We want a standard-size digital servo under our own name, for people who build RC cars, model aircraft and small robots. A contract manufacturer will build about 100,000 a year. Anything that could go in backwards and drive the servo into its stops should therefore fit only one way. Owners should be able to open it with one screwdriver, regrease it and close it again.

It's a 20 kg cm servo: 1.99 N m stall at 6 V, held for 3 seconds without damage, and 60 degrees in 0.16 s (375 degrees a second) unloaded. On a 4.8 V pack I still want 1.69 N m and 60 degrees in 0.18 s. Travel is 180 degrees for pulses of 500 to 2,500 microseconds, with hard stops just outside that will take a stall. It must hold 2 kg on a 30 mm horn for as long as the user likes, about 0.6 N m, and take the full pull of a push rod on a 20 mm horn. Free play at the horn should stay under 1 degree. Use is dry, so no waterproofing.

It has to drop into existing frames: a 41 x 20.7 mm opening and four screws in 4.5 mm rubber mounts on a 49 x 9.6 mm pattern. Horns are the usual 25-tooth, 5.9 mm spline with an M3 screw. The lead needs at least 230 mm outside the case and a three-way receiver plug for 0.64 mm square pins at 2.54 mm pitch. Keep it under 70 g and under 50 mm tall, output shaft included.

## Design

## What the horn asks of the motor

The frame opening allows a body of 40.5 x 20.2 mm. With 1.2 mm walls that leaves 17.8 mm inside, so the motor is a 17 mm brushed can, 18.5 mm long. It gives 13,500 rpm unloaded and 15.5 mN m at 3.75 A on 6 V, so its winding is 1.6 ohm. With 0.1 ohm of lead and bridge, stall current is 6 / 1.7 = 3.5 A and torque is 14.6 mN m.

The brief then brackets the gear ratio:

- Torque: I estimate 72 to 80% efficiency for four greased stages. At 72%, 1.99 / (0.0146 x 0.72) asks for at least 189:1.
- Speed: 13,500 rpm is 81,000 degrees a second, and 81,000 / 375 allows at most 216:1.

At 4.8 V the motor gives 11.7 mN m and 10,800 rpm, and the bracket narrows. At a middling 76% efficiency, 1.69 / (0.0117 x 0.76) asks for 190:1, and 64,800 x 0.18 / 60 allows 194:1. I take 191:1.

## Folding 191:1 into a 40 mm box

| Choice | Taken | Alternative, and why it loses |
|---|---|---|
| Stages | Four: 11:45, 11:49, 10:35, 11:33 | Three: with the last kept at 3:1, the others need 8:1 each. 88 teeth at module 0.3 is 26 mm across, in a 17.8 mm room |
| Shaft layout | Folded on two pins; output to motor 19.4 mm | All axes in a row: centre distances of 37.4 mm plus the end gears' radii make 48 mm, in a 38.1 mm room |
| Lower output bearing | 6 x 13 x 3.5, 440 N static | 6 x 10 x 3 as above: 218 N static against a 257 N load |
| Position sensor | Potentiometer on the output axis | On the gear before it: 180 x 3 = 540 degrees, beyond a 220-degree track |
| Middle of the case | Aluminium round the motor | Nylon: it spreads heat poorly, and the motor makes 1.6 W at 1 A |

The fold puts the second pin only 0.6 mm from the motor's axis. A moulded shroud covers the motor pinion and carries the pin on its roof. Wheel 2 is hat-shaped and turns round that shroud. The shroud is open on one side, so wheel 1 reaches the motor pinion and can be dropped in from above.

## Teeth that take a stall

At 1.99 N m the tooth forces, from the output back, are about 241, 101, 30 and 9 N. Root stress is roughly 3.5 x force / (face width x module).

- Wheel 2: 3.5 x 30 / (1.5 x 0.3) = 230 MPa. 7075 aluminium yields near 500 MPa, so wheels 1 and 2 are aluminium, hard anodised against wear. At a lasting 0.6 N m it is 70 MPa, under a fatigue strength of about 160 MPa, part of which the anodising costs; how many stalls the teeth stand is to be tested.
- Wheel 3: 3.5 x 101 / (2 x 0.4) = 440 MPa. Aluminium would have almost nothing left for shocks, so this wheel is steel.
- The flanks of the last two stages see an estimated 1,900 MPa, so all steel gears are case-hardened.

Each steel pinion's teeth are turned down to a spigot and pressed into a matching broached hole. The teeth carry the torque; the 0.015 mm press only keeps the wheel on.

## Holding the output shaft

A push rod on a 20 mm horn pulls 1.99 / 0.02 = 100 N, at the middle of the exposed spline, about 4.5 mm above the upper bearing's centre. The gear mesh adds 241 / cos 20° = 257 N. The bearing centres are 8.2 mm apart. Each in its own worst direction, the lower bearing takes 202 + 55 = 257 N and the upper 55 + 154 = 209 N.

The lower bearing sits in a hub under the output wheel, on a hollow nylon post of the gear deck. The potentiometer's shaft rises through the post to a D-shaped key in the gear. At the post's foot, 257 N x 5.35 mm / 38 mm³ gives 36 MPa, without counting its ribs. Doubled for the sharp corner there, it is 72 MPa, and damp PA6-GF30 breaks near 110 MPa.

Each bearing is pressed in by its outer ring and slips on at its bore, so no fitting force passes through the balls. An end float of 0.15 mm keeps the case screws from loading them.

A lug on the output gear meets two posts in the top cover at 98 degrees each way, 8 degrees beyond the travel. At stall it pushes with 1.99 / 0.0062 = 320 N.

## Electronics and lead

The board lies under the motor, whose two tags are soldered straight into it. An H-bridge drives the motor, and a shunt lets the controller cut the current back to 1 A after 3 s at stall. Wires soldered to the potentiometer by hand could be swapped, and would drive the servo into its stops. It is therefore ordered with a keyed socket like the board's, and a ready-made lead plugs in at both ends, with a loop of slack so that the board can be connected while held under the shell. The bought 265 mm lead leaves through a rubber grommet that the case halves squeeze.

## Making 100,000 a year

| Piece | Material | Process and what it asks of the shape |
|---|---|---|
| Top cover, gear deck, bottom cover | PA6-GF30 | Injection moulded; 0.6° draft, 1.2 mm general walls |
| Middle shell | Aluminium 6063-T6 | Extruded, sawn, milled, anodised; constant section |
| Motor pinion | Brass C360 | Turned, reamed, hobbed |
| Wheels 1, 2 | Aluminium 7075-T6 | Turned, broached, hobbed, hard anodised; teeth thinned for the coating |
| Wheel 3, pinions 1 to 3 | 16MnCr5 | Turned, hobbed, case-hardened; wheel broached, pinions reamed |
| Output gear | 16MnCr5 | Metal injection moulded, because a hob cannot run out behind the spline; wheel teeth hobbed, case-hardened, bearing seats ground, nickel plated |
| Potentiometer key | PA6 | Injection moulded; crush ribs take up play |
| Pin bushes | Brass C360 | Turned, knurled |
| Grommet | NBR | Rubber moulded |
| Label | PET | Die cut |
| Board | FR4 | Etched, reflowed |

Motor, potentiometer, bearings, hardened 2 mm pins, screws, connectors and lead are bought.

## Building it and opening it again

1. Press pinions, bushes, key and bearings into their parts on the bench.
2. Fit bush and second pin to the deck, then potentiometer and motor underneath, each located by a peg and held by two screws. Plug the feedback lead into the potentiometer.
3. Slide on the shell, connect and solder the board, and seat the grommet.
4. Drop in the centre pin, gear 1, gear 2, the output gear and gear 3; grease them.
5. Fit top and bottom covers and drive four 2 x 32 mm screws from below. Test the servo, then stick on the label.

For service, the same four screws release the stack. The top cover lifts off with its bearing and leaves the gears standing. The screws form their threads in nylon, so they must be started in the old thread.

## Against the brief

| Target | Verdict |
|---|---|
| 1.99 N m at 6 V | To be tested; 2.01 N m calculated at 72% efficiency, 1% to spare, which a fuse of 0.02 ohm would use up |
| 60° in 0.16 s | To be tested; 0.14 s from motor speed and ratio |
| 4.8 V: 1.69 N m, 0.18 s | To be tested; 0.177 s calculated without gear drag, which need slow the motor by only 2% to use that up, and the torque needs 76% efficiency, and at 72% it is 1.6 N m; if the test confirms that, the motor must give 1.69 / (191 x 0.72) = 0.0123 N m at 4.8 V, 5% more, for about 11% more current if it is wound with fewer turns, which also adds about 6% speed; the fuse's loss comes on top, and the lead and plug, bought for 3.5 A, must be rated for a stall at 7.2 V: 4.2 A as drawn, 4.7 A with that winding |
| 3 s stall | To be tested; relies on control software still to be written. The winding's heat has to be worked out: copper gains 0.4% resistance per degree, so 3 °C uses up the 1% of torque above, and the motor must be chosen to give its torque warm |
| 180° for 500 to 2,500 µs | Range met mechanically; pulse response to be tested |
| Stops take a stall | Missed as drawn; posts estimated at 100 to 130 MPa, while damp PA6-GF30 breaks near 110 MPa, so they must be thickened and set further out, clear of wheel 3, and their push loads the upper bearing to about 222 N, just over its 218 N |
| 2 kg on 30 mm, held | To be tested for heat; 2 x 9.81 x 0.03 = 0.59 N m, about 1 A |
| Push rod on 20 mm horn | Lower bearing met, 257 of 440 N. Upper missed as drawn: 209 of 218 N at rated stall with the rod level with the spline, and over its rating if the rod sits higher or the servo stalls harder |
| Play under 1° | To be tested; estimated 0.85° |
| Frame and mounts | Met for body and mounts: 0.25 mm a side; 4.5 mm holes on 49 x 9.6 mm. The grommet stands 5.1 mm out, so the lead's end must go in first, at a tilt; to be tested in thick frames |
| Horn and plug | Met: 25 teeth, 5.9 mm, M3; three ways at 2.54 mm |
| Lead 230 mm | Met: about 258 mm outside |
| Under 70 g, 50 mm | Height met: 44 mm. Mass not shown: about 67 g as drawn, of which 62 g is the parts and the rest the lead's wire and the board's components; the larger upper bearing adds 1.2 g, and its boss, the posts and the fuse must still be added up |
| Fits one way only | Met for motor, potentiometer, key and both ends of the feedback lead; missed for the receiver lead's three wires, which are soldered to the board by hand: a swap can spoil the board, though not reverse the feedback, so the lead needs a keyed connector on the board, or a jig that holds its cores in order for soldering, and the final test must catch what slips through |
| One screwdriver | Met for the case: four identical screws, once the horn is off |
| 100,000 a year | Processes suit it; about 3% of gear trains may be tight until the moulds are tuned, so the moulds' shaft seats must be corrected before series production |

The upper bearing is the tightest part. A servo at 80% efficiency stalls at 2.23 N m and loads it to 234 N, above its rating; a freshly charged 6 V pack, at about 7.2 V, does the same. A second 6 x 13 x 3.5 bearing, rated 440 N, must replace it; it has no shields, needs a wider, taller boss and pushes the stop posts outward, where their stress must be worked out again. The lug must then reach out over the wheel's teeth, which have to be shaped instead of hobbed. A long arm on an upright shaft needs its own outboard bearing. The pinions' bores are reamed before hardening, which can distort them, so they are gauged afterwards. There is no fuse or temperature sensor, and the case is not sealed. If software or bridge fails in a stall, 20 W goes on heating the motor, so the board needs a fuse that passes 3 s of stall and opens soon after. Its rating has to be worked out for stalls from 2.8 A at 4.8 V to 4.2 A at 7.2 V, or 4.7 A with the stronger winding, and its resistance costs some torque.

Open points, not yet in the model below:

- Release waits for the fuse, the upper bearing, the stop posts with their lug, the receiver lead's connector or jig, and the mass with all of these.
- The motor's winding and the lead's rating, at least 4.2 A, wait for the torque tests at 4.8 and 6 V, with the fuse in.

design.py (build123d, millimetres) builds the pieces and their assembly, and ends with product, the parts list, where each made piece names the folder of its shop programs. Its other words: bodies: what moves as one, the first standing still; joins: how the copies of a body hold; joints: a tree, each at 0 in the pose drawn; couples: gears, screws, belts and cables; cables: drawn only; order: each copy with the way it comes from, and how far; show: about six seconds of the product at work; yearly: how many are made in a year; spec: the ratings, loads, sizes and flows of such a product; drives: what moves each axis; tools: tool points with their payload; tolerances: datums, sizes and fits that matter, by piece. Part 1 of 2:

FILE: design.py
"""Standard-size digital servo, 20 kg cm, 180 degrees: four spur stages, two ball bearings, aluminium middle shell."""
from math import acos, cos, hypot, pi, radians, sin, tan

from build123d import *


# ---- Case: four layers, from the floor up
LENGTH, WIDTH, CORNER_R, WALL = 40.5, 20.2, 0.5, 1.2
SHELL_Z, DECK_Z, COVER_Z, SHOULDER_Z = 6.0, 21.0, 27.5, 36.5
ROOM_L, ROOM_W = LENGTH - 2 * WALL, WIDTH - 2 * WALL
DRAFT, LEAD_IN, EDGE_R, INSIDE_R = 0.6, 0.3, 0.25, 0.3
SCREW_X, SCREW_Y = 17.9, 7.8
CORNERS = [(i * SCREW_X, j * SCREW_Y) for i in (-1, 1) for j in (-1, 1)]
SCREW_D, SCREW_HEAD_D, SCREW_HEAD_H = 2.0, 3.5, 1.3
SCREW_L, SCREW_HOLE_D, SCREW_PILOT_D, SCREW_BOSS_D = 32.0, 2.3, 1.7, 4.2
LUG_T, LUG_H = 0.9, 1.0  # lugs and lips that locate each layer in the next
LUG_PLAY, PILOT_PLAY = 0.1, 0.05  # of the lugs in the extruded shell; of lips and pilots in a moulding
SIDE_LUG_XS, END_LUG_Y, LUG_L = (-14.0, -2.5), 4.7, 1.2

# ---- Gear train: (module, pinion teeth, wheel teeth, what the pinion's and the wheel's teeth are thinned for backlash), motor first
STAGE_1, STAGE_2 = (0.3, 11, 45, 0.02, 0.045), (0.3, 11, 49, 0.02, 0.045)  # these wheels leave room for their hard anodising
STAGE_3, STAGE_4 = (0.4, 10, 35, 0.01, 0.03), (0.5, 11, 33, 0.01, 0.01)
SEAT_POSITION = 0.11  # zone that each moulded shaft seat lies in
PRESSURE_ANGLE, ROOT_FILLET = 20, 0.35  # degrees; in modules
SHIFT = 0.4  # pinions are shifted out and wheels in


def centre_distance(stage):
    return stage[0] * (stage[1] + stage[2]) / 2


def pinion_of(stage):
    return stage[0], stage[1], SHIFT, stage[3]


def wheel_of(stage):
    return stage[0], stage[2], -SHIFT, stage[4]


def tip_d(gear):
    module, teeth, shift, _ = gear
    return module * (teeth + 2 + 2 * shift)


def ratio(stage):
    return stage[2] / stage[1]


OUTPUT_X = -10.1
CENTRE_X = OUTPUT_X + centre_distance(STAGE_4)
SECOND_X = CENTRE_X + centre_distance(STAGE_3)
MOTOR_X = CENTRE_X + centre_distance(STAGE_1)
END_PLAY, GEAR_GAP = 0.08, 0.6  # at each thrust face; between gears that overlap, which keep 0.29 at the ends of their play
PASS_GAP, SEAT_GAP = 0.3, 0.1  # between a moving face and the case; behind a part in its seat
WHEEL_1_T, WHEEL_2_T, WHEEL_3_T, OUTPUT_T = 1.0, 1.5, 2.0, 4.0  # face widths
WHEEL_1_Z = 25.2
WHEEL_2_Z = WHEEL_1_Z + WHEEL_1_T + GEAR_GAP
OUTPUT_Z = WHEEL_2_Z + WHEEL_2_T + GEAR_GAP
WHEEL_3_Z = OUTPUT_Z + OUTPUT_T + GEAR_GAP
GEARS_TOP = WHEEL_3_Z + WHEEL_3_T
PINION_2_TOP = GEARS_TOP + 0.25  # it stands above wheel 3, whose teeth pass under the flange of its bush
HAT_D, HAT_BORE_D, HAT_ROOF_T = 10.2, 8.0, 1.9
HAT_H = WHEEL_3_Z - GEAR_GAP - WHEEL_2_Z
PINION_2_Z = WHEEL_2_Z + HAT_H - HAT_ROOF_T
PINION_1_L, PINION_2_L, PINION_3_L = OUTPUT_Z - END_PLAY - WHEEL_1_Z, PINION_2_TOP - PINION_2_Z, GEARS_TOP - OUTPUT_Z
# Each pinion's teeth are turned down to a spigot, pressed into its wheel: (spigot, the wheel's bore before broaching)
SPIGOT_1, SPIGOT_2, SPIGOT_3 = (3.6, 3.1), (4.4, 3.8), (6.0, 5.2)
PRESS = 0.015  # the spigot's teeth carry the torque, so the press only keeps the wheel on; it closes a bore by 0.006 at most
BREAK = 0.1  # broken edge of small turned pieces
PIN_D, CENTRE_PIN_L, SECOND_PIN_L = 2.0, 13.8, 9.8  # DIN 5402 needle rollers
PIN_BORE_D, BUSH_BORE_D = 2.02, 2.01  # the gears run on the pins, and the pins stand in the bushes
BUSH_D, BUSH_L, BUSH_FLANGE_D, BUSH_FLANGE_T, BUSH_CHAMFER, BUSH_BOSS_D = 3.5, 1.6, 4.5, 0.3, 0.2, 5.8
PLASTIC_PRESS, FINE_PRESS = 0.04, 0.01  # interference of metal in a moulded seat, and in a ground M6 one (the bearing is C3)
PLASTIC_SLIP, FINE_SLIP = 0.02, 0.005  # clearance of a bearing's bore on a moulded seat, and on a ground one
BUSH_SEAT_D = BUSH_D - PLASTIC_PRESS
DECK_BUSH_Z = WHEEL_1_Z - END_PLAY - BUSH_FLANGE_T
COVER_BUSH_Z = GEARS_TOP + END_PLAY + BUSH_FLANGE_T
SECOND_BUSH_Z = PINION_2_TOP + END_PLAY + BUSH_FLANGE_T
COVER_BUSHES = [(CENTRE_X, COVER_BUSH_Z), (SECOND_X, SECOND_BUSH_Z)]
CENTRE_PIN_Z, SECOND_PIN_Z, PIN_SEAT_TOP, PIN_PAD_D = 23.65, 27.7, 37.6, 1.5

# ---- Output: 25T servo spline, 5.9 mm, tapped M3 for the horn's screw
SPLINE_D, SPLINE_ROOT_D, SPLINE_TEETH, SPLINE_LAND = 5.9, 5.3, 25, 0.15
SPLINE_Z, TIP_Z, TIP_R = 39.3, 44.0, 0.5
HORN_THREAD, HORN_THREAD_L, HORN_DRILL_D, HORN_DRILL_L, HORN_SINK_D, DRILL_POINT = 3.0, 5.5, 2.5, 7.2, 3.6, 118
# Each bearing is pressed in by its outer ring before it meets its shaft, and its bore slips on: no fitting force passes the balls
BEARING_BORE, BEARING_D, BEARING_W, RING_T = 6.0, 10.0, 3.0, 0.5  # MR106ZZ in the cover's boss; RING_T: a ring's face
LOWER_D, LOWER_W, LOWER_RING_T = 13.0, 3.5, 0.9  # 618/6 in the hub under the wheel: 260 N at stall, rated 440 N static
JOURNAL_D, POST_SEAT_D = BEARING_BORE - FINE_SLIP, BEARING_BORE - PLASTIC_SLIP
COVER_SEAT_D, POCKET_D = BEARING_D - PLASTIC_PRESS, LOWER_D - FINE_PRESS
RING_RELIEF, SHIELD_GAP = 0.15, 0.03  # the relief keeps a shoulder off the other ring
HUB_D, HUB_H, COLLAR_D = 14.6, 1.5, 7.0
END_FLOAT = 0.15  # between collar and upper bearing, so that the case screws don't load the balls
LOWER_BEARING_Z, UPPER_BEARING_Z = OUTPUT_Z - HUB_H, COVER_BUSH_Z
COLLAR_TOP = UPPER_BEARING_Z - END_FLOAT
KEY_D, KEY_FLAT, KEY_H, KEY_PLAY, KEY_CHAMFER = 4.8, 1.7, 2.2, 0.1, 0.2  # D-shaped outside and inside: it fits one way only
CRUSH, CRUSH_R, CRUSH_L = 0.045, 0.3, 1.6  # ribs outside and inside the key: the feedback has no play
CRUSH_PITCHES, CRUSH_ANGLES = (2.0, 1.2), (225, 315)  # on the outer and the inner flat; on the rounds
KEY_Z = LOWER_BEARING_Z + LOWER_W + RING_RELIEF + SEAT_GAP
TRAVEL, STOP_ANGLE = 90, 98  # each way from neutral: commanded, and to the hard stops
STOP_LUG_W, STOP_LUG_R, STOP_POST_T, STOP_POST_R = 2.0, 7.2, 3.2, 5.25  # sized for the stall torque

# ---- Top cover: standard servo tabs, four 4.5 mm holes for rubber mounts
TAB_SPAN, TAB_T, TAB_END_W, TAB_R = 56.5, 2.5, 19.5, 1.6
MOUNT_X, MOUNT_Y, MOUNT_D, MOUNT_SLOT = 24.5, 4.8, 4.5, 2.6
RIB_L, RIB_H, RIB_FOOT_W, RIB_TOP_W = 6.8, 1.7, 2.0, 0.5
PLATEAU_Z, PLATEAU_W, DISC_D, BLEND_R, ARC_D = 38.3, 18.0, 19.9, 2.0, 14.0
PAD_X0, PAD_X1, PAD_Z, BUMP_D = 1.4, 14.8, 38.9, 4.5
LABEL_L, LABEL_W, LABEL_R, LABEL_T, LABEL_GAP, LABEL_RECESS = 10.8, 16.2, 1.2, 0.15, 0.15, 0.2
LABEL_X = (PAD_X0 + PAD_X1) / 2
BOSS_D, BOSS_Z, BOSS_RING_D, BOSS_RING_H, SPLINE_HOLE_D = 13.1, 39.6, 11.2, 0.2, 6.4
SCREW_PILOT_L = 6.8

# ---- Gear deck
FLOOR_Z, FLOOR_T, LIP_END_GAP = 22.3, 1.5, 0.4
FLOOR_TOP = FLOOR_Z + FLOOR_T
SHROUD_D, SHROUD_ROOF_Z, SHROUD_FLAT, PIN_BOSS_D = 7.4, 26.7, 1.8, 4.4
SHUT_OFF = 3  # degrees that the shroud's open side leans, where the mould's halves meet
POST_D, POST_BORE_D, POST_RIB_T = 7.4, 3.35, 1.2  # lower bearing's post
POST_TOP = LOWER_BEARING_Z + LOWER_W - SEAT_GAP

# ---- Middle shell
CRADLE_D, CRADLE_T, CRADLE_HORN, CHANNEL_SLIT, SECTION_R = 17.1, 1.3, 4.8, 1.4, 0.4

# ---- Bottom cover
HEAD_RECESS, BEVEL_W, BEVEL_H = 4.9, 1.1, 2.2
LEDGE_X, LEDGE_T, LEDGE_L = -9.0, 1.0, 2.7

# ---- Motor, potentiometer and board
MOTOR_D, MOTOR_L, MOTOR_NOSE_D, MOTOR_NOSE_H, MOTOR_TAIL_D, MOTOR_TAIL_H = 17.0, 18.5, 4.5, 1.2, 4.0, 1.0
MOTOR_SHAFT_D, MOTOR_KNURL_D, MOTOR_PINION_L = 2.0, 2.04, 2.2
ARMATURE_D, ARMATURE_L, ARMATURE_Z, AIR_GAP = 11.0, 11.0, -14.0, 0.3
MOTOR_PINION_Z = SHROUD_ROOF_Z - PASS_GAP - MOTOR_PINION_L
PEG_D, PEG_H, MOTOR_PEG_X, POT_PEG_X = 1.2, 0.6, 5.5, -3.8  # with these pegs, motor and potentiometer seat one way round only
MOTOR_SCREW_Y, MOTOR_SCREW_D, MOTOR_SCREW_L, MOTOR_SCREW_HOLE_D, MOTOR_THREAD_L = 5.5, 1.6, 3.0, 1.8, 2.5
MOTOR_SCREW_SINK_D, MOTOR_SCREW_Z = 3.4, FLOOR_TOP - 0.3  # heads sunk for 1.8 mm of thread
MOTOR_TAG_Y, MOTOR_TAG, MOTOR_TAG_HOLE_D = 5.0, (1.2, 0.3, 2.0), 1.4
POT_D, POT_H, POT_COLLAR_D, POT_COLLAR_H, POT_SHAFT_D, POT_FLAT = 9.4, 5.0, 4.5, 0.8, 3.0, 0.8
POT_EAR_Y, POT_EAR_W, POT_EAR_T, POT_EAR_Z, POT_BOSS_D = 6.6, 3.8, 0.8, FLOOR_Z - 3.2, 3.6
POT_SCREW_D, POT_SCREW_L, POT_SCREW_HOLE_D, POT_PILOT_D, POT_PILOT_L = 1.7, 4.5, 1.9, 1.4, 4.2
SMALL_HEAD = (3.2, 1.3)  # pan heads of the motor's and the potentiometer's screws
POT_SOCKET_Y = 2.4  # its socket is like the board's, so that the feedback lead is keyed at both ends
# The board centres on the motor's tail, and passes the bottom cover's lugs with 0.9 to spare on each side
BOARD_L, BOARD_W, BOARD_T, BOARD_R, BOARD_Z, BOARD_TAIL_HOLE_D = 30.6, 14.0, 0.8, 1.0, 2.8, 4.1
BOARD_TOP = BOARD_Z + BOARD_T
LEAD_PAD_X, LEAD_PAD_PITCH = -13.0, 1.7

# ---- Feedback lead: JST SH, three ways at 1 mm, top entry
SOCKET_X, SOCKET_Y, SOCKET, SOCKET_PITCH = -4.0, 4.4, (5.0, 2.9, 4.25), 1.0
SH_NOSE, SH_HEAD, SH_KEY = (4.0, 1.8, 3.0), (4.0, 2.8, 2.05), (1.0, 0.5)  # the plug's nose, its head, and the groove that keys it
SH_GRIP = 0.04  # the friction lock: what the mouth is narrower than the nose
SOCKET_TOP = BOARD_TOP + SOCKET[2]
POT_SOCKET_Z = FLOOR_Z - POT_H - SOCKET[2]  # the mouth of the potentiometer's socket, which looks down
LOOP_Y, LOOP_Z, LOOP_BEND_R = -4.0, 13.0, 2.5  # the 30 mm lead lies in a loop; its plug reaches 25 mm out of the shell

# ---- Grommet, lead and JR servo plug (three sockets at 2.54 mm for 0.64 mm square pins)
LEAD_Z, WIRE_D, POT_WIRE_D = 4.9, 1.3, 0.6
FLANGE_W, FLANGE_H, FLANGE_T, FLANGE_R, FLANGE_EDGE_R = 7.2, 5.6, 1.3, 0.8, 0.5
NOSE_L, NOSE_ROOT, NOSE_TIP, NOSE_R, NOSE_BLEND_R = 3.8, (5.5, 3.5), (5.0, 3.0), 1.0, 0.3
NOTCH_W, NOTCH_H = 5.6, 3.2
NECK_W, NECK_H, INNER_FLANGE_T, GROMMET_SLOT = 5.8, 3.7, 1.0, (3.8, 1.15)  # the case squeezes the neck onto the lead
PLUG_L, PLUG_W, PLUG_T, PLUG_PITCH, PLUG_CHAMFER = 14.5, 7.9, 2.7, 2.54, 0.6
PLUG_GRIP_L, PLUG_GRIP_STEP = 4.5, 0.2
PLUG_CELL, PLUG_MOUTH, PLUG_FRONT_T, PLUG_WINDOW = 1.7, 1.0, 0.8, (2.4, 1.4)
CONTACT_L, CONTACT_W, CONTACT_PIN = 11.0, 1.6, 0.64
CONTACT_X = PLUG_L - PLUG_FRONT_T - CONTACT_L
SAG_X, SAG_Z, SAG_TWIST, SAG_SLOPE = -34.0, 3.5, 45, 0.15
COIL_X, COIL_R, COIL_PITCH, COIL_TURNS, PLUG_X = -58.0, 8.0, -4.6, 4, -81.0

ON_FLOOR, HANGING = (Align.CENTER, Align.CENTER, Align.MIN), (Align.CENTER, Align.CENTER, Align.MAX)


def level(z):
    return Plane.XY.offset(z)


def lean(height):
    """What the draft takes off a side over this height."""
    return height * tan(radians(DRAFT))


def polar(r, angle):
    return r * cos(angle), r * sin(angle)


def drafted(plan, z0, z1):
    """The plan drawn from z0 to z1, narrowing by the mould's draft."""
    with BuildPart() as body:
        with BuildSketch(level(z0)):
            add(plan)
        extrude(amount=z1 - z0)
        walls = body.faces().filter_by(Plane.XY, reverse=True)
        draft(walls, level(z0), DRAFT if z1 > z0 else -DRAFT)
    return body.part


def hollow(plan, mouth_z, floor_z):
    """A moulded room: drafted from its mouth, and rounded where its walls meet its floor."""
    with BuildPart() as room:
        add(drafted(plan, mouth_z, floor_z))
        fillet(room.edges().group_by(Axis.Z)[-1 if floor_z > mouth_z else 0], INSIDE_R)
    return room.part


def rim_at(part, z, radius, x=0.0, y=0.0):
    """The circular edges of this radius about (x, y) at height z."""
    return part.edges().filter_by(GeomType.CIRCLE).filter_by(
        lambda e: abs(e.radius - radius) < 0.06 and (e.arc_center - Vector(x, y, z)).length < 0.01)


def outer_edges(part, z):
    """The edges at height z that lie along the case's walls."""
    flat = part.edges().filter_by(lambda e: all(abs(v.Z - z) < 0.01 for v in e.vertices()))
    return flat.filter_by(lambda e: abs(e.center().X) > ROOM_L / 2 - 2 * LUG_PLAY or abs(e.center().Y) > ROOM_W / 2 - 2 * LUG_PLAY)


# ---- Teeth
def half_tooth(gear, r):
    """Half the angle that an involute tooth spans at radius r."""
    module, teeth, shift, thinning = gear
    a = radians(PRESSURE_ANGLE)
    at_r = acos(min(1.0, module * teeth / 2 * cos(a) / r))
    return (pi / 2 + 2 * shift * tan(a) - thinning / module) / teeth + (tan(a) - a) - (tan(at_r) - at_r)


def toothed(gear):
    """The outline of a spur gear, with a tooth on +x."""
    module, teeth = gear[:2]
    tip = tip_d(gear) / 2
    root = tip - 2.25 * module
    blend = ROOT_FILLET * module
    start = max(root + blend, module * teeth / 2 * cos(radians(PRESSURE_ANGLE)))
    flank = [(r, half_tooth(gear, r)) for r in (start, (start + tip) / 2, tip)]
    foot = [(root + blend * (1 - sin(t)), flank[0][1] + blend * (1 - cos(t)) / root) for t in (0, pi / 4, pi / 2)]
    with BuildSketch() as tooth:
        with BuildLine():
            for side in (-1, 1):
                ThreePointArc(*[polar(r, side * half) for r, half in flank])
                ThreePointArc(*[polar(r, side * half) for r, half in foot])
                if start > foot[0][0]:
                    Line(polar(start, side * flank[0][1]), polar(foot[0][0], side * foot[0][1]))
            ThreePointArc(*[polar(tip, side * flank[2][1]) for side in (-1, 0, 1)])
            Polyline(polar(root, foot[2][1]), (root - module, 0), polar(root, -foot[2][1]))
        make_face()
    with BuildSketch() as outline:
        Circle(root)
        with PolarLocations(0, teeth):
            add(tooth.sketch)
    return outline.sketch


def serration(gear, spigot):
    """Corners of the broached hole that grips a pinion's turned-down teeth."""
    outer, inner = (spigot[0] - PRESS) / 2, spigot[1] / 2
    flank = [(r, half_tooth(gear, r)) for r in (inner, (inner + outer) / 2, outer)]
    tooth = [(r, -half) for r, half in flank] + [(outer, 0)] + [(r, half) for r, half in reversed(flank)]
    return [polar(r, 2 * pi * k / gear[1] + a) for k in range(gear[1]) for r, a in tooth]


def spline():
    """The output's straight-flanked serration with its rounded tip, at its height above the output wheel's underside."""
    pitch, root, tip = 2 * pi / SPLINE_TEETH, SPLINE_ROOT_D / 2, SPLINE_D / 2
    foot, land = (pitch - SPLINE_LAND / root) / 2, SPLINE_LAND / tip / 2
    tooth = [(root, -foot), (tip, -land), (tip, land), (root, foot)]
    with BuildPart() as serrated:
        with BuildSketch(level(SPLINE_Z - OUTPUT_Z)):
            Polygon(*[polar(r, k * pitch + a) for k in range(SPLINE_TEETH) for r, a in tooth], align=None)
        extrude(amount=TIP_Z - SPLINE_Z)
        with BuildSketch(Plane.XZ) as crown:
            Rectangle(BEARING_BORE / 2, TIP_Z - OUTPUT_Z, align=Align.MIN)
            fillet(crown.vertices().group_by(Axis.Y)[-1].sort_by(Axis.X)[-1], TIP_R)
        revolve(axis=Axis.Z, mode=Mode.INTERSECT)
    return serrated.part


def d_section(diameter, flat):
    """A round with one flat, this far from its axis on +y."""
    with BuildSketch() as section:
        Circle(diameter / 2)
        with Locations((0, flat)):
            Rectangle(diameter, diameter, align=(Align.CENTER, Align.MIN), mode=Mode.SUBTRACT)
    return section.sketch


# ---- Outlines that the case parts share
def lug_plan():
    """The lugs of deck and bottom cover that enter the shell."""
    with BuildSketch() as plan:
        with Locations(*[(x, 0) for x in SIDE_LUG_XS]), GridLocations(0, ROOM_W - 2 * LUG_PLAY - LUG_T, 1, 2):
            Rectangle(LUG_L, LUG_T)
        with GridLocations(ROOM_L - 2 * LUG_PLAY - LUG_T, 2 * END_LUG_Y, 2, 2):
            Rectangle(LUG_T, LUG_L)
    return plan.sketch


def lug_roots(more=0.0):
    """The ribs that carry those lugs on the walls."""
    with BuildSketch() as plan:
        with Locations(*[(x, 0) for x in SIDE_LUG_XS]), GridLocations(0, ROOM_W - 2 * LUG_PLAY, 1, 2):
            Rectangle(LUG_L + more, 2 * LUG_T + more)
        with GridLocations(ROOM_L - 2 * LUG_PLAY, 2 * END_LUG_Y, 2, 2):
            Rectangle(2 * LUG_T + more, LUG_L + more)
    return plan.sketch


def room_plan(wall=WALL, boss_r=SCREW_BOSS_D / 2):
    """The room inside a case part, less the screw bosses in its corners."""
    with BuildSketch() as plan:
        Rectangle(LENGTH - 2 * wall, WIDTH - 2 * wall)
        with GridLocations(2 * SCREW_X + SCREW_BOSS_D, 2 * SCREW_Y + SCREW_BOSS_D, 2, 2):
            RectangleRounded(2 * SCREW_BOSS_D, 2 * SCREW_BOSS_D, boss_r, mode=Mode.SUBTRACT)
        fillet([v for v in plan.vertices() if abs(v.X) > SCREW_X + 0.1 or abs(v.Y) > SCREW_Y + 0.1], CORNER_R)
    return plan.sketch


def plateau_plan(inset=0.0):
    """The raised roof over the gears: a disc round the output that runs on as a block."""
    with BuildSketch() as plan:
        with Locations((OUTPUT_X, 0)):
            Circle(DISC_D / 2 - inset)
            Rectangle(PAD_X1 - inset - OUTPUT_X, PLATEAU_W - 2 * inset, align=(Align.MIN, Align.CENTER))
        fillet(plan.vertices().filter_by_position(Axis.X, OUTPUT_X, CENTRE_X), BLEND_R)
    return plan.sketch


def shroud_window():
    """The plane of the shroud's open side; the shroud lies on top of it."""
    return Plane((SECOND_X - SHROUD_FLAT, 0, SHROUD_ROOF_Z + WALL), z_dir=(1, 0, -tan(radians(SHUT_OFF))))


def bevelled(inset=0.0):
    """What lies inside the bevel round the bottom cover's lower edge, less a wall."""
    inset *= hypot(BEVEL_W, BEVEL_H) / BEVEL_H
    with BuildPart() as block:
        for z in (0, 2 * SHELL_Z):
            grow = BEVEL_W * (z / BEVEL_H - 1) - inset
            with BuildSketch(level(z)):
                Rectangle(LENGTH + 2 * grow, WIDTH + 2 * grow)
        loft()
    return block.part


def shell_section(cradle_d=CRADLE_D):
    """The extrusion: thin walls, a cradle round the motor and an open screw channel in each corner."""
    with BuildSketch() as section:
        RectangleRounded(LENGTH, WIDTH, CORNER_R)
        Rectangle(ROOM_L, ROOM_W, mode=Mode.SUBTRACT)
        with Locations((MOTOR_X, 0)):
            Circle(CRADLE_D / 2 + CRADLE_T)
            Rectangle(CRADLE_HORN, WIDTH, align=(Align.MIN, Align.CENTER))
        with Locations((MOTOR_X + CRADLE_HORN, 0)):
            Rectangle(ROOM_L / 2 - MOTOR_X - CRADLE_HORN, ROOM_W, align=(Align.MIN, Align.CENTER), mode=Mode.SUBTRACT)
        with Locations((MOTOR_X, 0)):
            Circle(cradle_d / 2, mode=Mode.SUBTRACT)
        for x, y in CORNERS:
            inward = (225 if y > 0 else 135) if x > 0 else (315 if y > 0 else 45)
            with Locations(Location((x, y), inward)):
                Circle(SCREW_BOSS_D / 2)
                Circle(SCREW_HOLE_D / 2, mode=Mode.SUBTRACT)
                Rectangle(SCREW_BOSS_D / 2 + EDGE_R, CHANNEL_SLIT, align=(Align.MIN, Align.CENTER), mode=Mode.SUBTRACT)
        corners = [v for wire in section.face().inner_wires() for v in wire.vertices()]
        fillet([v for v in corners if abs(v.Y) > 1], SECTION_R)
    return section.sketch


# ---- Case
def make_top_cover():
    tab_top, roof_z = COVER_Z + TAB_T, SHOULDER_Z - WALL
    with BuildPart() as cover:
        # Mounting tabs with their slotted holes
        with BuildSketch(level(COVER_Z)) as tabs:
            half = [(LENGTH / 2 - CORNER_R, -WIDTH / 2), (TAB_SPAN / 2, -TAB_END_W / 2),
                    (TAB_SPAN / 2, TAB_END_W / 2), (LENGTH / 2 - CORNER_R, WIDTH / 2)]
            Polygon(*half, *[(-x, -y) for x, y in half], align=None)
            fillet([v for v in tabs.vertices() if abs(v.X) > MOUNT_X], TAB_R)
        extrude(amount=TAB_T, taper=DRAFT)
        with BuildSketch(level(COVER_Z)):
            with GridLocations(2 * MOUNT_X, 2 * MOUNT_Y, 2, 2):
                Circle(MOUNT_D / 2)
            with GridLocations(TAB_SPAN, 2 * MOUNT_Y, 2, 2):
                Rectangle(TAB_SPAN - 2 * MOUNT_X, MOUNT_SLOT)
        extrude(amount=TAB_T, mode=Mode.SUBTRACT)
        fillet(cover.edges().group_by(Axis.Z)[-1], EDGE_R)
        # Body up to the shoulder
        with BuildSketch(level(COVER_Z)):
            RectangleRounded(LENGTH, WIDTH, CORNER_R)
        extrude(amount=SHOULDER_Z - COVER_Z, taper=DRAFT)
        fillet(cover.edges().group_by(Axis.Z)[-1], EDGE_R)
        # A rib runs down from each end wall into its tab
        for side in (-1, 1):
            with BuildSketch(Plane.YZ.offset(side * (LENGTH / 2 - EDGE_R))):
                Polygon((-RIB_FOOT_W / 2, tab_top), (RIB_FOOT_W / 2, tab_top), (RIB_TOP_W / 2, tab_top + RIB_H),
                        (-RIB_TOP_W / 2, tab_top + RIB_H), align=None)
            extrude(amount=1.05 * hypot(RIB_L, RIB_H), dir=(side * RIB_L, 0, -RIB_H))
        # Plateau, the arc over the second pin, and the label pad with the bump over the centre pin
        with BuildSketch(level(SHOULDER_Z - EDGE_R)):
            add(plateau_plan())
            with Locations((SECOND_X, 0)):
                Circle(ARC_D / 2)
        extrude(amount=PLATEAU_Z - SHOULDER_Z + EDGE_R)
        with BuildSketch(level(PLATEAU_Z)):
            with Locations((LABEL_X, 0)):
                Rectangle(PAD_X1 - PAD_X0, PLATEAU_W)
            with Locations((CENTRE_X + BUMP_D / 2, 0)):
                SlotCenterToCenter(BUMP_D, BUMP_D)
        extrude(amount=PAD_Z - PLATEAU_Z)
        rims = cover.faces().filter_by(Plane.XY).filter_by_position(Axis.Z, PLATEAU_Z - BREAK, PLATEAU_Z + BREAK).edges()
        pad_foot = rims.filter_by(lambda e: CENTRE_X - BUMP_D < e.center().X < PAD_X1 + BREAK and abs(e.center().Y) < PLATEAU_W / 2 - BREAK)
        fillet([e for e in rims if e not in pad_foot], EDGE_R)
        fillet(cover.edges().group_by(Axis.Z)[-1], BREAK)
        with BuildSketch(level(PAD_Z)):
            with Locations((LABEL_X, 0)):
                RectangleRounded(LABEL_L + 2 * LABEL_GAP, LABEL_W + 2 * LABEL_GAP, LABEL_R + LABEL_GAP)
        extrude(amount=-LABEL_RECESS, mode=Mode.SUBTRACT)
        # Stepped boss round the spline
        with Locations((OUTPUT_X, 0, PLATEAU_Z)):
            Cylinder(BOSS_D / 2, BOSS_Z - PLATEAU_Z, align=ON_FLOOR)
        fillet(rim_at(cover, BOSS_Z, BOSS_D / 2, OUTPUT_X), LEAD_IN)
        with Locations((OUTPUT_X, 0, BOSS_Z)):
            Cylinder(BOSS_RING_D / 2, BOSS_RING_H, align=ON_FLOOR)
        # Gear room
        add(hollow(room_plan(), COVER_Z, roof_z), mode=Mode.SUBTRACT)
        with BuildSketch(mode=Mode.PRIVATE) as vault:
            add(plateau_plan(WALL))
            fillet(vault.vertices().group_by(Axis.X)[-1], CORNER_R)
        add(hollow(vault.sketch, roof_z - INSIDE_R, PLATEAU_Z - WALL), mode=Mode.SUBTRACT)
        # Bosses for the upper bearing and the two pin bushes
        with BuildSketch(level(COVER_BUSH_Z)):
            with Locations((OUTPUT_X, 0)):
                Circle(BOSS_D / 2)
            with Locations((CENTRE_X, 0)):
                Circle(BUSH_BOSS_D / 2)
        extrude(amount=PLATEAU_Z - WALL - COVER_BUSH_Z)
        with BuildSketch(level(SECOND_BUSH_Z)):
            with Locations((SECOND_X, 0)):
                Circle(BUSH_BOSS_D / 2)
                Rectangle(PAD_X1 - WALL / 2 - SECOND_X, BUSH_BOSS_D, align=(Align.MIN, Align.CENTER))
        extrude(amount=PLATEAU_Z - WALL - SECOND_BUSH_Z)
        # Two posts that the output gear's lug meets just beyond the travel
        post_z = OUTPUT_Z + OUTPUT_T + END_FLOAT + PASS_GAP
        for side in (-1, 1):
            with BuildSketch(mode=Mode.PRIVATE) as post:
                with Locations(Location((OUTPUT_X, 0), side * (180 - STOP_ANGLE))):
                    with Locations((STOP_POST_R, -side * (STOP_LUG_W + STOP_POST_T) / 2)):
                        Rectangle(WIDTH / 2 - STOP_POST_R, STOP_POST_T, align=(Align.MIN, Align.CENTER))
                Rectangle(LENGTH, ROOM_W + EDGE_R, mode=Mode.INTERSECT)
            add(drafted(post.sketch, PLATEAU_Z - WALL, post_z))
        # Bearing seat, with a relief over the inner ring
        with BuildSketch(Plane.XZ.shift_origin((OUTPUT_X, 0, 0))):
            seat, top = COVER_SEAT_D / 2, UPPER_BEARING_Z + BEARING_W
            Polygon((0, UPPER_BEARING_Z), (seat + LEAD_IN, UPPER_BEARING_Z), (seat, UPPER_BEARING_Z + LEAD_IN), (seat, top),
                    (seat - RING_T, top), (seat - RING_T, top + RING_RELIEF), (SPLINE_HOLE_D / 2, top + RING_RELIEF),
                    (SPLINE_HOLE_D / 2, TIP_Z), (0, TIP_Z), align=None)
        revolve(axis=Axis((OUTPUT_X, 0, 0), (0, 0, 1)), mode=Mode.SUBTRACT)
        # Bush seats and the pilots of the case screws
        for x, z in COVER_BUSHES:
            with Locations((x, 0, z)):
                Cylinder(BUSH_SEAT_D / 2, PIN_SEAT_TOP - COVER_BUSH_Z, align=ON_FLOOR, mode=Mode.SUBTRACT)
            chamfer(rim_at(cover, z, BUSH_SEAT_D / 2, x), BUSH_CHAMFER)
        with Locations(Plane.XY.offset(COVER_Z).reverse()):
            with Locations(*CORNERS):
                CounterSinkHole(SCREW_PILOT_D / 2, SCREW_HOLE_D / 2, SCREW_PILOT_L, 90)
    return cover.part


def make_gear_deck():
    with BuildPart() as deck:
        # Black band, hollow below the floor and above it
        with BuildSketch(mode=Mode.PRIVATE) as outline:
            RectangleRounded(LENGTH, WIDTH, CORNER_R)
        add(drafted(outline.sketch, COVER_Z, DECK_Z))
        add(hollow(room_plan(), DECK_Z, FLOOR_Z), mode=Mode.SUBTRACT)
        with BuildSketch(level(FLOOR_TOP)):
            add(room_plan(WALL + PILOT_PLAY + LUG_T, WALL))
        extrude(amount=COVER_Z - FLOOR_TOP, mode=Mode.SUBTRACT)
        fillet(deck.faces().filter_by(Plane.XY).filter_by_position(Axis.Z, FLOOR_TOP - 0.01, FLOOR_TOP + 0.01)[0].edges(), INSIDE_R)
        # Lugs into the shell and lips into the top cover
        with BuildSketch(level(DECK_Z)):
            add(lug_roots())
        extrude(amount=FLOOR_Z - DECK_Z)
        with BuildSketch(level(DECK_Z)):
            add(lug_plan())
        extrude(amount=-LUG_H)
        chamfer(outer_edges(deck, DECK_Z - LUG_H), LEAD_IN)
        with BuildSketch(level(COVER_Z)):
            with GridLocations(0, ROOM_W - 2 * PILOT_PLAY - LUG_T, 1, 2):
                Rectangle(2 * (SCREW_X - LIP_END_GAP) - SCREW_BOSS_D, LUG_T)
            with GridLocations(ROOM_L - 2 * PILOT_PLAY - LUG_T, 0, 2, 1):
                Rectangle(LUG_T, 2 * (SCREW_Y - LIP_END_GAP) - SCREW_BOSS_D)
        extrude(amount=LUG_H)
        chamfer(outer_edges(deck, COVER_Z + LUG_H), LEAD_IN)
        # Hollow post that carries the lower bearing, braced to three walls
        with BuildSketch(Plane.XZ.shift_origin((OUTPUT_X, 0, 0))):
            foot, seat, shoulder = POST_D / 2, POST_SEAT_D / 2, LOWER_BEARING_Z
            Polygon((0, FLOOR_TOP), (foot, FLOOR_TOP), (foot - lean(shoulder - FLOOR_TOP), shoulder), (seat, shoulder),
                    (seat, POST_TOP - LEAD_IN), (seat - LEAD_IN, POST_TOP), (0, POST_TOP), align=None)
        revolve(axis=Axis((OUTPUT_X, 0, 0), (0, 0, 1)))
        with BuildSketch(level(FLOOR_TOP)):
            with Locations((OUTPUT_X, 0)):
                Rectangle(POST_RIB_T, ROOM_W - LUG_T)
                Rectangle((ROOM_L - LUG_T) / 2 + OUTPUT_X, POST_RIB_T, align=(Align.MAX, Align.CENTER))
        extrude(amount=LOWER_BEARING_Z - GEAR_GAP - FLOOR_TOP)
        with Locations((OUTPUT_X, 0, FLOOR_Z)):
            Cone(POST_BORE_D / 2, POST_BORE_D / 2 - lean(POST_TOP - FLOOR_Z), POST_TOP - FLOOR_Z, align=ON_FLOOR, mode=Mode.SUBTRACT)
        # Shroud over the motor pinion, open toward wheel 1; the second pin stands on its roof
        with BuildSketch(mode=Mode.PRIVATE) as shroud:
            with Locations((SECOND_X, 0)):
                Circle(SHROUD_D / 2)
        split(drafted(shroud.sketch, FLOOR_TOP, SHROUD_ROOF_Z + WALL), shroud_window(), mode=Mode.ADD)
        with BuildSketch(level(SHROUD_ROOF_Z + WALL)):
            with Locations((SECOND_X, 0)):
                Circle(PIN_BOSS_D / 2)
            with Locations((SECOND_X - SHROUD_FLAT, 0)):
                Rectangle(SHROUD_D, SHROUD_D, align=(Align.MAX, Align.CENTER), mode=Mode.SUBTRACT)
        extrude(amount=PINION_2_Z - END_PLAY - SHROUD_ROOF_Z - WALL)
        with Locations((MOTOR_X, 0, FLOOR_Z)):
            Cylinder((MOTOR_NOSE_D + PILOT_PLAY) / 2, SHROUD_ROOF_Z - FLOOR_Z, align=ON_FLOOR, mode=Mode.SUBTRACT)
        with Locations((SECOND_X, 0, PINION_2_Z - END_PLAY)):
            CounterSinkHole(PIN_D / 2, PIN_D / 2 + BUSH_CHAMFER, PINION_2_Z - END_PLAY - SECOND_PIN_Z, 90)
        # Seat of the centre pin's bush, with a pad for the pin to stand on
        with Locations((CENTRE_X, 0, FLOOR_TOP)):
            Cylinder(BUSH_BOSS_D / 2, DECK_BUSH_Z - FLOOR_TOP, align=ON_FLOOR)
        with Locations((CENTRE_X, 0, DECK_BUSH_Z)):
            Cylinder(BUSH_SEAT_D / 2, BUSH_L + SEAT_GAP, align=HANGING, mode=Mode.SUBTRACT)
        with Locations((CENTRE_X, 0, FLOOR_Z)):
            Cylinder(PIN_PAD_D / 2, CENTRE_PIN_Z - FLOOR_Z, align=ON_FLOOR)
        chamfer(rim_at(deck, DECK_BUSH_Z, BUSH_SEAT_D / 2, CENTRE_X), BUSH_CHAMFER)
        # Potentiometer's pilot and screw bosses
        with Locations((OUTPUT_X, 0, POT_EAR_Z)), GridLocations(0, 2 * POT_EAR_Y, 1, 2):
            Cylinder(POT_BOSS_D / 2, FLOOR_Z - POT_EAR_Z, align=ON_FLOOR)
        with Locations(level(POT_EAR_Z).reverse()), Locations((OUTPUT_X, 0)), GridLocations(0, 2 * POT_EAR_Y, 1, 2):
            CounterSinkHole(POT_PILOT_D / 2, POT_SCREW_HOLE_D / 2, POT_PILOT_L, 90)
        with Locations((OUTPUT_X, 0, FLOOR_Z)):
            Cylinder((POT_COLLAR_D + PILOT_PLAY) / 2, POT_COLLAR_H + SEAT_GAP, align=ON_FLOOR, mode=Mode.SUBTRACT)
        chamfer(rim_at(deck, FLOOR_Z, POT_COLLAR_D / 2, OUTPUT_X) + rim_at(deck, FLOOR_Z, MOTOR_NOSE_D / 2, MOTOR_X), LEAD_IN)
        # A peg that clocks the motor, and the hole for the potentiometer's peg
        with Locations((MOTOR_X + MOTOR_PEG_X, 0, FLOOR_Z)):
            Cylinder(PEG_D / 2, PEG_H, align=HANGING)
        chamfer(rim_at(deck, FLOOR_Z - PEG_H, PEG_D / 2, MOTOR_X + MOTOR_PEG_X), BUSH_CHAMFER)
        with Locations((OUTPUT_X + POT_PEG_X, 0, FLOOR_Z)):
            Cylinder((PEG_D + PILOT_PLAY) / 2, PEG_H + SEAT_GAP, align=ON_FLOOR, mode=Mode.SUBTRACT)
        # Holes for the motor screws and the case screws
        with Locations((MOTOR_X, 0, FLOOR_TOP)), GridLocations(0, 2 * MOTOR_SCREW_Y, 1, 2):
            Cylinder(MOTOR_SCREW_HOLE_D / 2, FLOOR_T, align=HANGING, mode=Mode.SUBTRACT)
            Cylinder(MOTOR_SCREW_SINK_D / 2, FLOOR_TOP - MOTOR_SCREW_Z, align=HANGING, mode=Mode.SUBTRACT)
        with Locations(level(COVER_Z)), Locations(*CORNERS):
            Hole(SCREW_HOLE_D / 2, COVER_Z - DECK_Z)
    return deck.part


def make_middle_shell():
    with BuildPart() as shell:
        with BuildSketch(level(SHELL_Z)):
            add(shell_section())
        extrude(amount=DECK_Z - SHELL_Z)
        # Notch for the top of the grommet's neck
        with Locations((-LENGTH / 2, 0, LEAD_Z)):
            Box(4 * WALL, NOTCH_W, NOTCH_H, mode=Mode.SUBTRACT)
    return shell.part


def make_bottom_cover():
    with BuildPart() as cover:
        with BuildSketch(mode=Mode.PRIVATE) as outline:
            RectangleRounded(LENGTH, WIDTH, CORNER_R)
        add(drafted(outline.sketch, SHELL_Z, 0))
        add(bevelled(), mode=Mode.INTERSECT)
        # The corners are stepped back for the screw heads
        with BuildSketch():
            with GridLocations(LENGTH, WIDTH, 2, 2):
                RectangleRounded(2 * HEAD_RECESS, 2 * HEAD_RECESS, SCREW_HEAD_D / 2)
        extrude(amount=SCREW_HEAD_H, mode=Mode.SUBTRACT)
        # Room for the board, shallower over the steps
        step_top = SCREW_HEAD_H + WALL
        with BuildSketch(mode=Mode.PRIVATE) as well:
            Rectangle(ROOM_L - 2 * lean(SHELL_Z - step_top), ROOM_W - 2 * lean(SHELL_Z - step_top))
            with GridLocations(LENGTH, WIDTH, 2, 2):
                RectangleRounded(2 * (HEAD_RECESS + WALL), 2 * (HEAD_RECESS + WALL), SCREW_HEAD_D / 2 + WALL, mode=Mode.SUBTRACT)
            fillet([v for v in well.vertices() if abs(v.X) > SCREW_X + 1 or abs(v.Y) > SCREW_Y + 1], CORNER_R)
        add(hollow(well.sketch, step_top, WALL) & bevelled(WALL), mode=Mode.SUBTRACT)
        add(drafted(room_plan(), SHELL_Z, step_top), mode=Mode.SUBTRACT)
        # Ledges under the board, and lugs into the shell
        with BuildSketch(level(WALL)):
            with Locations((LEDGE_X, 0)), GridLocations(0, ROOM_W - LEDGE_L, 1, 2):
                Rectangle(LEDGE_T, LEDGE_L)
        extrude(amount=BOARD_Z - WALL)
        with BuildSketch(level(WALL)):
            add(lug_roots(2 * lean(SHELL_Z - WALL)))
        extrude(amount=SHELL_Z - WALL, taper=DRAFT)
        with BuildSketch(level(SHELL_Z)):
            add(lug_plan())
        extrude(amount=LUG_H)
        chamfer(cover.edges().group_by(Axis.Z)[-1], LEAD_IN)
        # Notch for the grommet's neck
        with Locations((-LENGTH / 2, 0, LEAD_Z)):
            Box(4 * WALL, NOTCH_W, NOTCH_H, mode=Mode.SUBTRACT)
        with Locations(level(SHELL_Z)), Locations(*CORNERS):
            Hole(SCREW_HOLE_D / 2, SHELL_Z)
    return cover.part


def make_grommet():
    """Along x, from the case's outer face at 0; the nose points to -x."""
    with BuildPart() as grommet:
        with BuildSketch(Plane.YZ):
            RectangleRounded(FLANGE_W, FLANGE_H, FLANGE_R)
        extrude(amount=-FLANGE_T)
        fillet(grommet.edges().group_by(Axis.X)[0], FLANGE_EDGE_R)
        with BuildSketch(Plane.YZ.offset(-FLANGE_T)):
            RectangleRounded(*NOSE_ROOT, NOSE_R)
        with BuildSketch(Plane.YZ.offset(-FLANGE_T - NOSE_L)):
            RectangleRounded(*NOSE_TIP, NOSE_R)
        loft()
        fillet(grommet.edges().group_by(Axis.X)[0], LEAD_IN)
        shoulder = grommet.faces().filter_by(Plane.YZ).sort_by(Axis.X)[1]
        fillet(shoulder.inner_wires()[0].edges(), NOSE_BLEND_R)
        # Neck and inner flange
        with BuildSketch(Plane.YZ):
            Rectangle(NECK_W, NECK_H)
        extrude(amount=WALL + PILOT_PLAY)
        with BuildSketch(Plane.YZ.offset(WALL + PILOT_PLAY)):
            RectangleRounded(FLANGE_W, FLANGE_H, FLANGE_R)
        extrude(amount=INNER_FLANGE_T)
        # Slot that grips the flat lead
        with BuildSketch(Plane.YZ):
            SlotOverall(*GROMMET_SLOT)
        extrude(amount=FLANGE_T + NOSE_L, both=True, mode=Mode.SUBTRACT)
    return grommet.part


def make_label():
    with BuildPart() as label:
        with BuildSketch():
            RectangleRounded(LABEL_L, LABEL_W, LABEL_R)
        extrude(amount=LABEL_T)
    return label.part


# ---- Gears: each stands on z = 0 with a tooth on +x
def pinion(stage, length, bore, spigot=None, spigot_z=0.0, spigot_l=0.0):
    gear = pinion_of(stage)
    with BuildPart() as part:
        with BuildSketch():
            add(toothed(gear))
        extrude(amount=length)
        if spigot:
            with BuildSketch(level(spigot_z)):
                Circle(tip_d(gear))
                Circle(spigot[0] / 2, mode=Mode.SUBTRACT)
            extrude(amount=spigot_l, mode=Mode.SUBTRACT)
        Hole(bore / 2)
        chamfer(rim_at(part, 0, bore / 2) + rim_at(part, length, bore / 2), BREAK)
    return part.part


def flat_wheel(stage, width, next_stage, spigot):
    with BuildPart() as wheel:
        with BuildSketch():
            add(toothed(wheel_of(stage)))
            Polygon(*serration(pinion_of(next_stage), spigot), align=None, mode=Mode.SUBTRACT)
        extrude(amount=width)
    return wheel.part


def make_motor_pinion():
    return pinion(STAGE_1, MOTOR_PINION_L, MOTOR_SHAFT_D)


def make_wheel_1():
    return flat_wheel(STAGE_1, WHEEL_1_T, STAGE_2, SPIGOT_1)


def make_pinion_1():
    return pinion(STAGE_2, PINION_1_L, PIN_BORE_D, SPIGOT_1, 0, WHEEL_1_T)


def make_wheel_2():
    """Hat-shaped: its rim runs round the shroud, and its crown carries pinion 2 above it."""
    with BuildPart() as wheel:
        with BuildSketch():
            add(toothed(wheel_of(STAGE_2)))
        extrude(amount=WHEEL_2_T)
        Cylinder(HAT_D / 2, HAT_H, align=ON_FLOOR)
        chamfer(rim_at(wheel, HAT_H, HAT_D / 2), LEAD_IN)
        Cylinder(HAT_BORE_D / 2, HAT_H - HAT_ROOF_T, align=ON_FLOOR, mode=Mode.SUBTRACT)
        with BuildSketch():
            Polygon(*serration(pinion_of(STAGE_3), SPIGOT_2), align=None)
        extrude(amount=HAT_H, mode=Mode.SUBTRACT)
    return wheel.part


def make_pinion_2():
    return pinion(STAGE_3, PINION_2_L, PIN_BORE_D, SPIGOT_2, 0, HAT_ROOF_T)


def make_wheel_3():
    return flat_wheel(STAGE_3, WHEEL_3_T, STAGE_4, SPIGOT_3)


def make_pinion_3():
    return pinion(STAGE_4, PINION_3_L, PIN_BORE_D, SPIGOT_3, PINION_3_L - WHEEL_3_T, WHEEL_3_T)


def make_output_gear():
    collar_top, spline_z, tip = COLLAR_TOP - OUTPUT_Z, SPLINE_Z - OUTPUT_Z, TIP_Z - OUTPUT_Z
    with BuildPart() as gear:
        # Wheel, hub, collar, stop lug and the upper bearing's journal
        with BuildSketch():
            add(toothed(wheel_of(STAGE_4)))
        extrude(amount=OUTPUT_T)
        Cylinder(HUB_D / 2, HUB_H, align=HANGING)
        Cylinder(COLLAR_D / 2, collar_top, align=ON_FLOOR)
        Box(STOP_LUG_R, STOP_LUG_W, collar_top - PASS_GAP, align=(Align.MAX, Align.CENTER, Align.MIN))
        Cylinder(JOURNAL_D / 2, spline_z, align=ON_FLOOR)
        add(spline())
        # Tapped hole for the horn's screw
        with BuildSketch(Plane.XZ):
            sink, bottom = (HORN_SINK_D - HORN_THREAD) / 2, tip - HORN_DRILL_L
            Polygon((0, tip), (HORN_SINK_D / 2, tip), (HORN_THREAD / 2, tip - sink), (HORN_THREAD / 2, tip - HORN_THREAD_L),
                    (HORN_DRILL_D / 2, tip - HORN_THREAD_L), (HORN_DRILL_D / 2, bottom),
                    (0, bottom - HORN_DRILL_D / 2 / tan(radians(DRILL_POINT / 2))), align=None)
        revolve(axis=Axis.Z, mode=Mode.SUBTRACT)
        # Underneath: the lower bearing's seat, its relief, and the pocket for the key
        with Locations((0, 0, -HUB_H)):
            Cylinder(POCKET_D / 2, LOWER_W, align=ON_FLOOR, mode=Mode.SUBTRACT)
            Cylinder(POCKET_D / 2 - LOWER_RING_T, LOWER_W + RING_RELIEF, align=ON_FLOOR, mode=Mode.SUBTRACT)
        chamfer(rim_at(gear, -HUB_H, POCKET_D / 2), LEAD_IN)
        with BuildSketch():
            add(d_section(KEY_D + 2 * KEY_PLAY, KEY_FLAT + KEY_PLAY))
        extrude(amount=KEY_Z + KEY_H - OUTPUT_Z, mode=Mode.SUBTRACT)
    return gear.part

def make_potentiometer_key():
    with BuildPart() as key:
        with BuildSketch():
            add(d_section(KEY_D, KEY_FLAT))
            add(d_section(POT_SHAFT_D + 2 * KEY_PLAY, POT_FLAT + KEY_PLAY), mode=Mode.SUBTRACT)
        extrude(amount=KEY_H)
        chamfer(key.faces().sort_by(Axis.Z)[-1].outer_wire().edges(), KEY_CHAMFER)
        chamfer(key.faces().sort_by(Axis.Z)[0].inner_wires()[0].edges(), KEY_CHAMFER)
        # Four ribs press in the gear's pocket and four on the shaft; each has a round nose to lead it in
        sunk = CRUSH_R - CRUSH
        for pitch, flat, radius, z, nose_z in (
                (CRUSH_PITCHES[0], KEY_FLAT + KEY_PLAY - sunk, KEY_D / 2 + KEY_PLAY - sunk, 0, CRUSH_L),
                (CRUSH_PITCHES[1], POT_FLAT + sunk, POT_SHAFT_D / 2 + sunk, KEY_H - CRUSH_L, KEY_H - CRUSH_L)):
            with BuildPart(mode=Mode.PRIVATE) as rib:
                with Locations((0, 0, z)):
                    Cylinder(CRUSH_R, CRUSH_L, align=ON_FLOOR)
                fillet(rim_at(rib, nose_z, CRUSH_R), CRUSH_R - BREAK)
            with Locations((-pitch / 2, flat), (pitch / 2, flat), *[polar(radius, radians(a)) for a in CRUSH_ANGLES]):
                add(rib.part)
    return key.part


def make_pin_bush():
    """The flange stands on z = 0 and takes the gears' thrust; the body points down."""
    # The body is knurled to bite in the nylon; it is drawn plain
    with BuildPart() as bush:
        Cylinder(BUSH_FLANGE_D / 2, BUSH_FLANGE_T, align=ON_FLOOR)
        with Locations((0, 0, -BUSH_L)):
            Cylinder(BUSH_D / 2, BUSH_L, align=ON_FLOOR)
        Hole(BUSH_BORE_D / 2)
        chamfer(rim_at(bush, -BUSH_L, BUSH_D / 2) + rim_at(bush, BUSH_FLANGE_T, BUSH_BORE_D / 2), BUSH_CHAMFER)
    return bush.part


def make_control_board():
    with BuildPart() as board:
        with BuildSketch():
            RectangleRounded(BOARD_L, BOARD_W, BOARD_R)
            with Locations((MOTOR_X, 0)):
                Circle(BOARD_TAIL_HOLE_D / 2, mode=Mode.SUBTRACT)
                with GridLocations(0, 2 * MOTOR_TAG_Y, 1, 2):
                    Circle(MOTOR_TAG_HOLE_D / 2, mode=Mode.SUBTRACT)
        extrude(amount=BOARD_T)
    return board.part


# ---- Bought parts
def make_motor():
    """The can hangs from its front face at z = 0."""
    with BuildPart() as motor:
        with Locations((0, 0, -MOTOR_L)):
            Cylinder(MOTOR_D / 2, MOTOR_L, align=ON_FLOOR)
        fillet(rim_at(motor, 0, MOTOR_D / 2), CORNER_R)
        Cylinder(MOTOR_NOSE_D / 2, MOTOR_NOSE_H, align=ON_FLOOR)
        chamfer(rim_at(motor, MOTOR_NOSE_H, MOTOR_NOSE_D / 2) + rim_at(motor, -MOTOR_L, MOTOR_D / 2), LEAD_IN)
        with Locations((0, 0, -MOTOR_L - MOTOR_TAIL_H)):
            Cylinder(MOTOR_TAIL_D / 2, MOTOR_TAIL_H, align=ON_FLOOR)
        with Locations((0, 0, -MOTOR_L - MOTOR_TAG[2])), GridLocations(0, 2 * MOTOR_TAG_Y, 1, 2):
            Box(*MOTOR_TAG, align=ON_FLOOR)
        with GridLocations(0, 2 * MOTOR_SCREW_Y, 1, 2):
            Hole(MOTOR_SCREW_D / 2, MOTOR_THREAD_L)
        with Locations((MOTOR_PEG_X, 0)):
            Hole((PEG_D + PILOT_PLAY) / 2, PEG_H + SEAT_GAP)
        Hole((MOTOR_SHAFT_D + PILOT_PLAY) / 2, MOTOR_L)
        with Locations((0, 0, ARMATURE_Z - END_PLAY)):
            Cylinder(ARMATURE_D / 2 + AIR_GAP, ARMATURE_L + 2 * END_PLAY, align=ON_FLOOR, mode=Mode.SUBTRACT)
    return motor.part


def make_motor_rotor():
    with BuildPart() as rotor:
        with Locations((0, 0, END_PLAY - MOTOR_L)):
            Cylinder(MOTOR_SHAFT_D / 2, MOTOR_PINION_Z + MOTOR_PINION_L - FLOOR_Z + MOTOR_L - END_PLAY, align=ON_FLOOR)
        # The knurled end is drawn plain, at the size over its ridges
        with Locations((0, 0, MOTOR_PINION_Z - FLOOR_Z)):
            Cylinder(MOTOR_KNURL_D / 2, MOTOR_PINION_L, align=ON_FLOOR)
        chamfer(rotor.edges().group_by(Axis.Z)[-1], BREAK)
        with Locations((0, 0, ARMATURE_Z)):
            Cylinder(ARMATURE_D / 2, ARMATURE_L, align=ON_FLOOR)
    return rotor.part


def make_potentiometer():
    """The body hangs from its front face at z = 0."""
    with BuildPart() as pot:
        with Locations((0, 0, -POT_H)):
            Cylinder(POT_D / 2, POT_H, align=ON_FLOOR)
        Cylinder(POT_COLLAR_D / 2, POT_COLLAR_H, align=ON_FLOOR)
        with Locations((POT_PEG_X, 0)):
            Cylinder(PEG_D / 2, PEG_H, align=ON_FLOOR)
        chamfer(rim_at(pot, PEG_H, PEG_D / 2, POT_PEG_X), BUSH_CHAMFER)
        with BuildSketch(level(POT_EAR_Z - FLOOR_Z)):
            SlotCenterToCenter(2 * POT_EAR_Y, POT_EAR_W, rotation=90)
            with GridLocations(0, 2 * POT_EAR_Y, 1, 2):
                Circle(POT_SCREW_HOLE_D / 2, mode=Mode.SUBTRACT)
        extrude(amount=-POT_EAR_T)
        add(Location((0, POT_SOCKET_Y, -POT_H), (0, 180, 0)) * make_feedback_socket())
        Hole((POT_SHAFT_D + PILOT_PLAY) / 2, POT_H - WALL)
    return pot.part


def make_potentiometer_shaft():
    """Its one flat looks to +y in the middle of the track."""
    foot, flat_z, top = WALL + END_PLAY - POT_H, KEY_Z - PASS_GAP - FLOOR_Z, KEY_Z + KEY_H - PASS_GAP - FLOOR_Z
    with BuildPart() as shaft:
        with Locations((0, 0, foot)):
            Cylinder(POT_SHAFT_D / 2, top - foot, align=ON_FLOOR)
        chamfer(rim_at(shaft, top, POT_SHAFT_D / 2), LEAD_IN)
        with BuildSketch(Plane.YZ):
            Polygon((POT_FLAT, flat_z), (POT_SHAFT_D, flat_z), (POT_SHAFT_D, top), (POT_FLAT - LEAD_IN, top), (POT_FLAT, top - LEAD_IN), align=None)
        extrude(amount=POT_SHAFT_D, both=True, mode=Mode.SUBTRACT)
    return shaft.part


def make_feedback_socket():
    """Stands on the board at z = 0; a rib in its mouth keys the plug."""
    with BuildPart() as socket:
        Box(*SOCKET, align=ON_FLOOR)
        with BuildSketch(level(SOCKET[2])):
            add(keyed_nose(SH_GRIP))
        extrude(amount=-SH_NOSE[2], mode=Mode.SUBTRACT)
    return socket.part


def make_feedback_plug():
    """Its head stands on the socket's mouth at z = 0."""
    with BuildPart() as plug:
        with BuildSketch():
            add(keyed_nose())
        extrude(amount=-SH_NOSE[2])
        chamfer(plug.edges().group_by(Axis.Z)[0], BUSH_CHAMFER)
        Box(*SH_HEAD, align=ON_FLOOR)
    return plug.part


def keyed_nose(less=0.0):
    with BuildSketch() as nose:
        Rectangle(SH_NOSE[0] - less, SH_NOSE[1])
        with Locations((0, SH_NOSE[1] / 2)):
            Rectangle(*SH_KEY, align=(Align.CENTER, Align.MAX), mode=Mode.SUBTRACT)
    return nose.sketch


def inner_ring(width, ring_t):
    with BuildPart() as ring:
        with BuildSketch():
            Circle(BEARING_BORE / 2 + ring_t)
            Circle(BEARING_BORE / 2, mode=Mode.SUBTRACT)
        extrude(amount=width)
        chamfer(rim_at(ring, 0, BEARING_BORE / 2) + rim_at(ring, width, BEARING_BORE / 2), BREAK)
    return ring.part


def outer_ring(outside, width, ring_t):
    """With its balls and their cage or shields, as one recessed ring."""
    with BuildPart() as ring:
        with BuildSketch():
            Circle(outside / 2)
            Circle(outside / 2 - ring_t + BREAK, mode=Mode.SUBTRACT)
        extrude(amount=width)
        chamfer(rim_at(ring, 0, outside / 2) + rim_at(ring, width, outside / 2), BREAK)
        with BuildSketch(level(RING_RELIEF)):
            Circle(outside / 2 - ring_t + BREAK)
            Circle(BEARING_BORE / 2 + ring_t + SHIELD_GAP, mode=Mode.SUBTRACT)
        extrude(amount=width - 2 * RING_RELIEF)
    return ring.part


def make_bearing_inner_ring():
    return inner_ring(BEARING_W, RING_T)


def make_bearing_outer_ring():
    return outer_ring(BEARING_D, BEARING_W, RING_T)


def make_lower_bearing_inner_ring():
    return inner_ring(LOWER_W, LOWER_RING_T)


def make_lower_bearing_outer_ring():
    return outer_ring(LOWER_D, LOWER_W, LOWER_RING_T)


def dowel(d, length):
    with BuildPart() as pin:
        Cylinder(d / 2, length, align=ON_FLOOR)
        chamfer(pin.edges().filter_by(GeomType.CIRCLE), d / 10)
    return pin.part


def make_centre_pin():
    return dowel(PIN_D, CENTRE_PIN_L)


def make_second_pin():
    return dowel(PIN_D, SECOND_PIN_L)


def pan_screw(d, length, head_d, head_h):
    """Cross-recessed pan head on z = 0, shank toward -z."""
    with BuildPart() as screw:
        Cylinder(head_d / 2, head_h, align=ON_FLOOR)
        fillet(rim_at(screw, head_h, head_d / 2), 0.65 * head_h)
        with Locations((0, 0, -length)):
            Cylinder(d / 2, length, align=ON_FLOOR)
        chamfer(rim_at(screw, -length, d / 2), d / 8)
        for plane in (Plane.XZ, Plane.YZ):
            with BuildSketch(plane):
                Polygon((-0.15 * d, 0.2 * head_h), (0.15 * d, 0.2 * head_h), (0.55 * d, head_h), (-0.55 * d, head_h), align=None)
            extrude(amount=0.12 * d, both=True, mode=Mode.SUBTRACT)
    return screw.part


def make_case_screw():
    return pan_screw(SCREW_D, SCREW_L, SCREW_HEAD_D, SCREW_HEAD_H)


def make_motor_screw():
    return pan_screw(MOTOR_SCREW_D, MOTOR_SCREW_L, *SMALL_HEAD)


def make_potentiometer_screw():
    return pan_screw(POT_SCREW_D, POT_SCREW_L, *SMALL_HEAD)
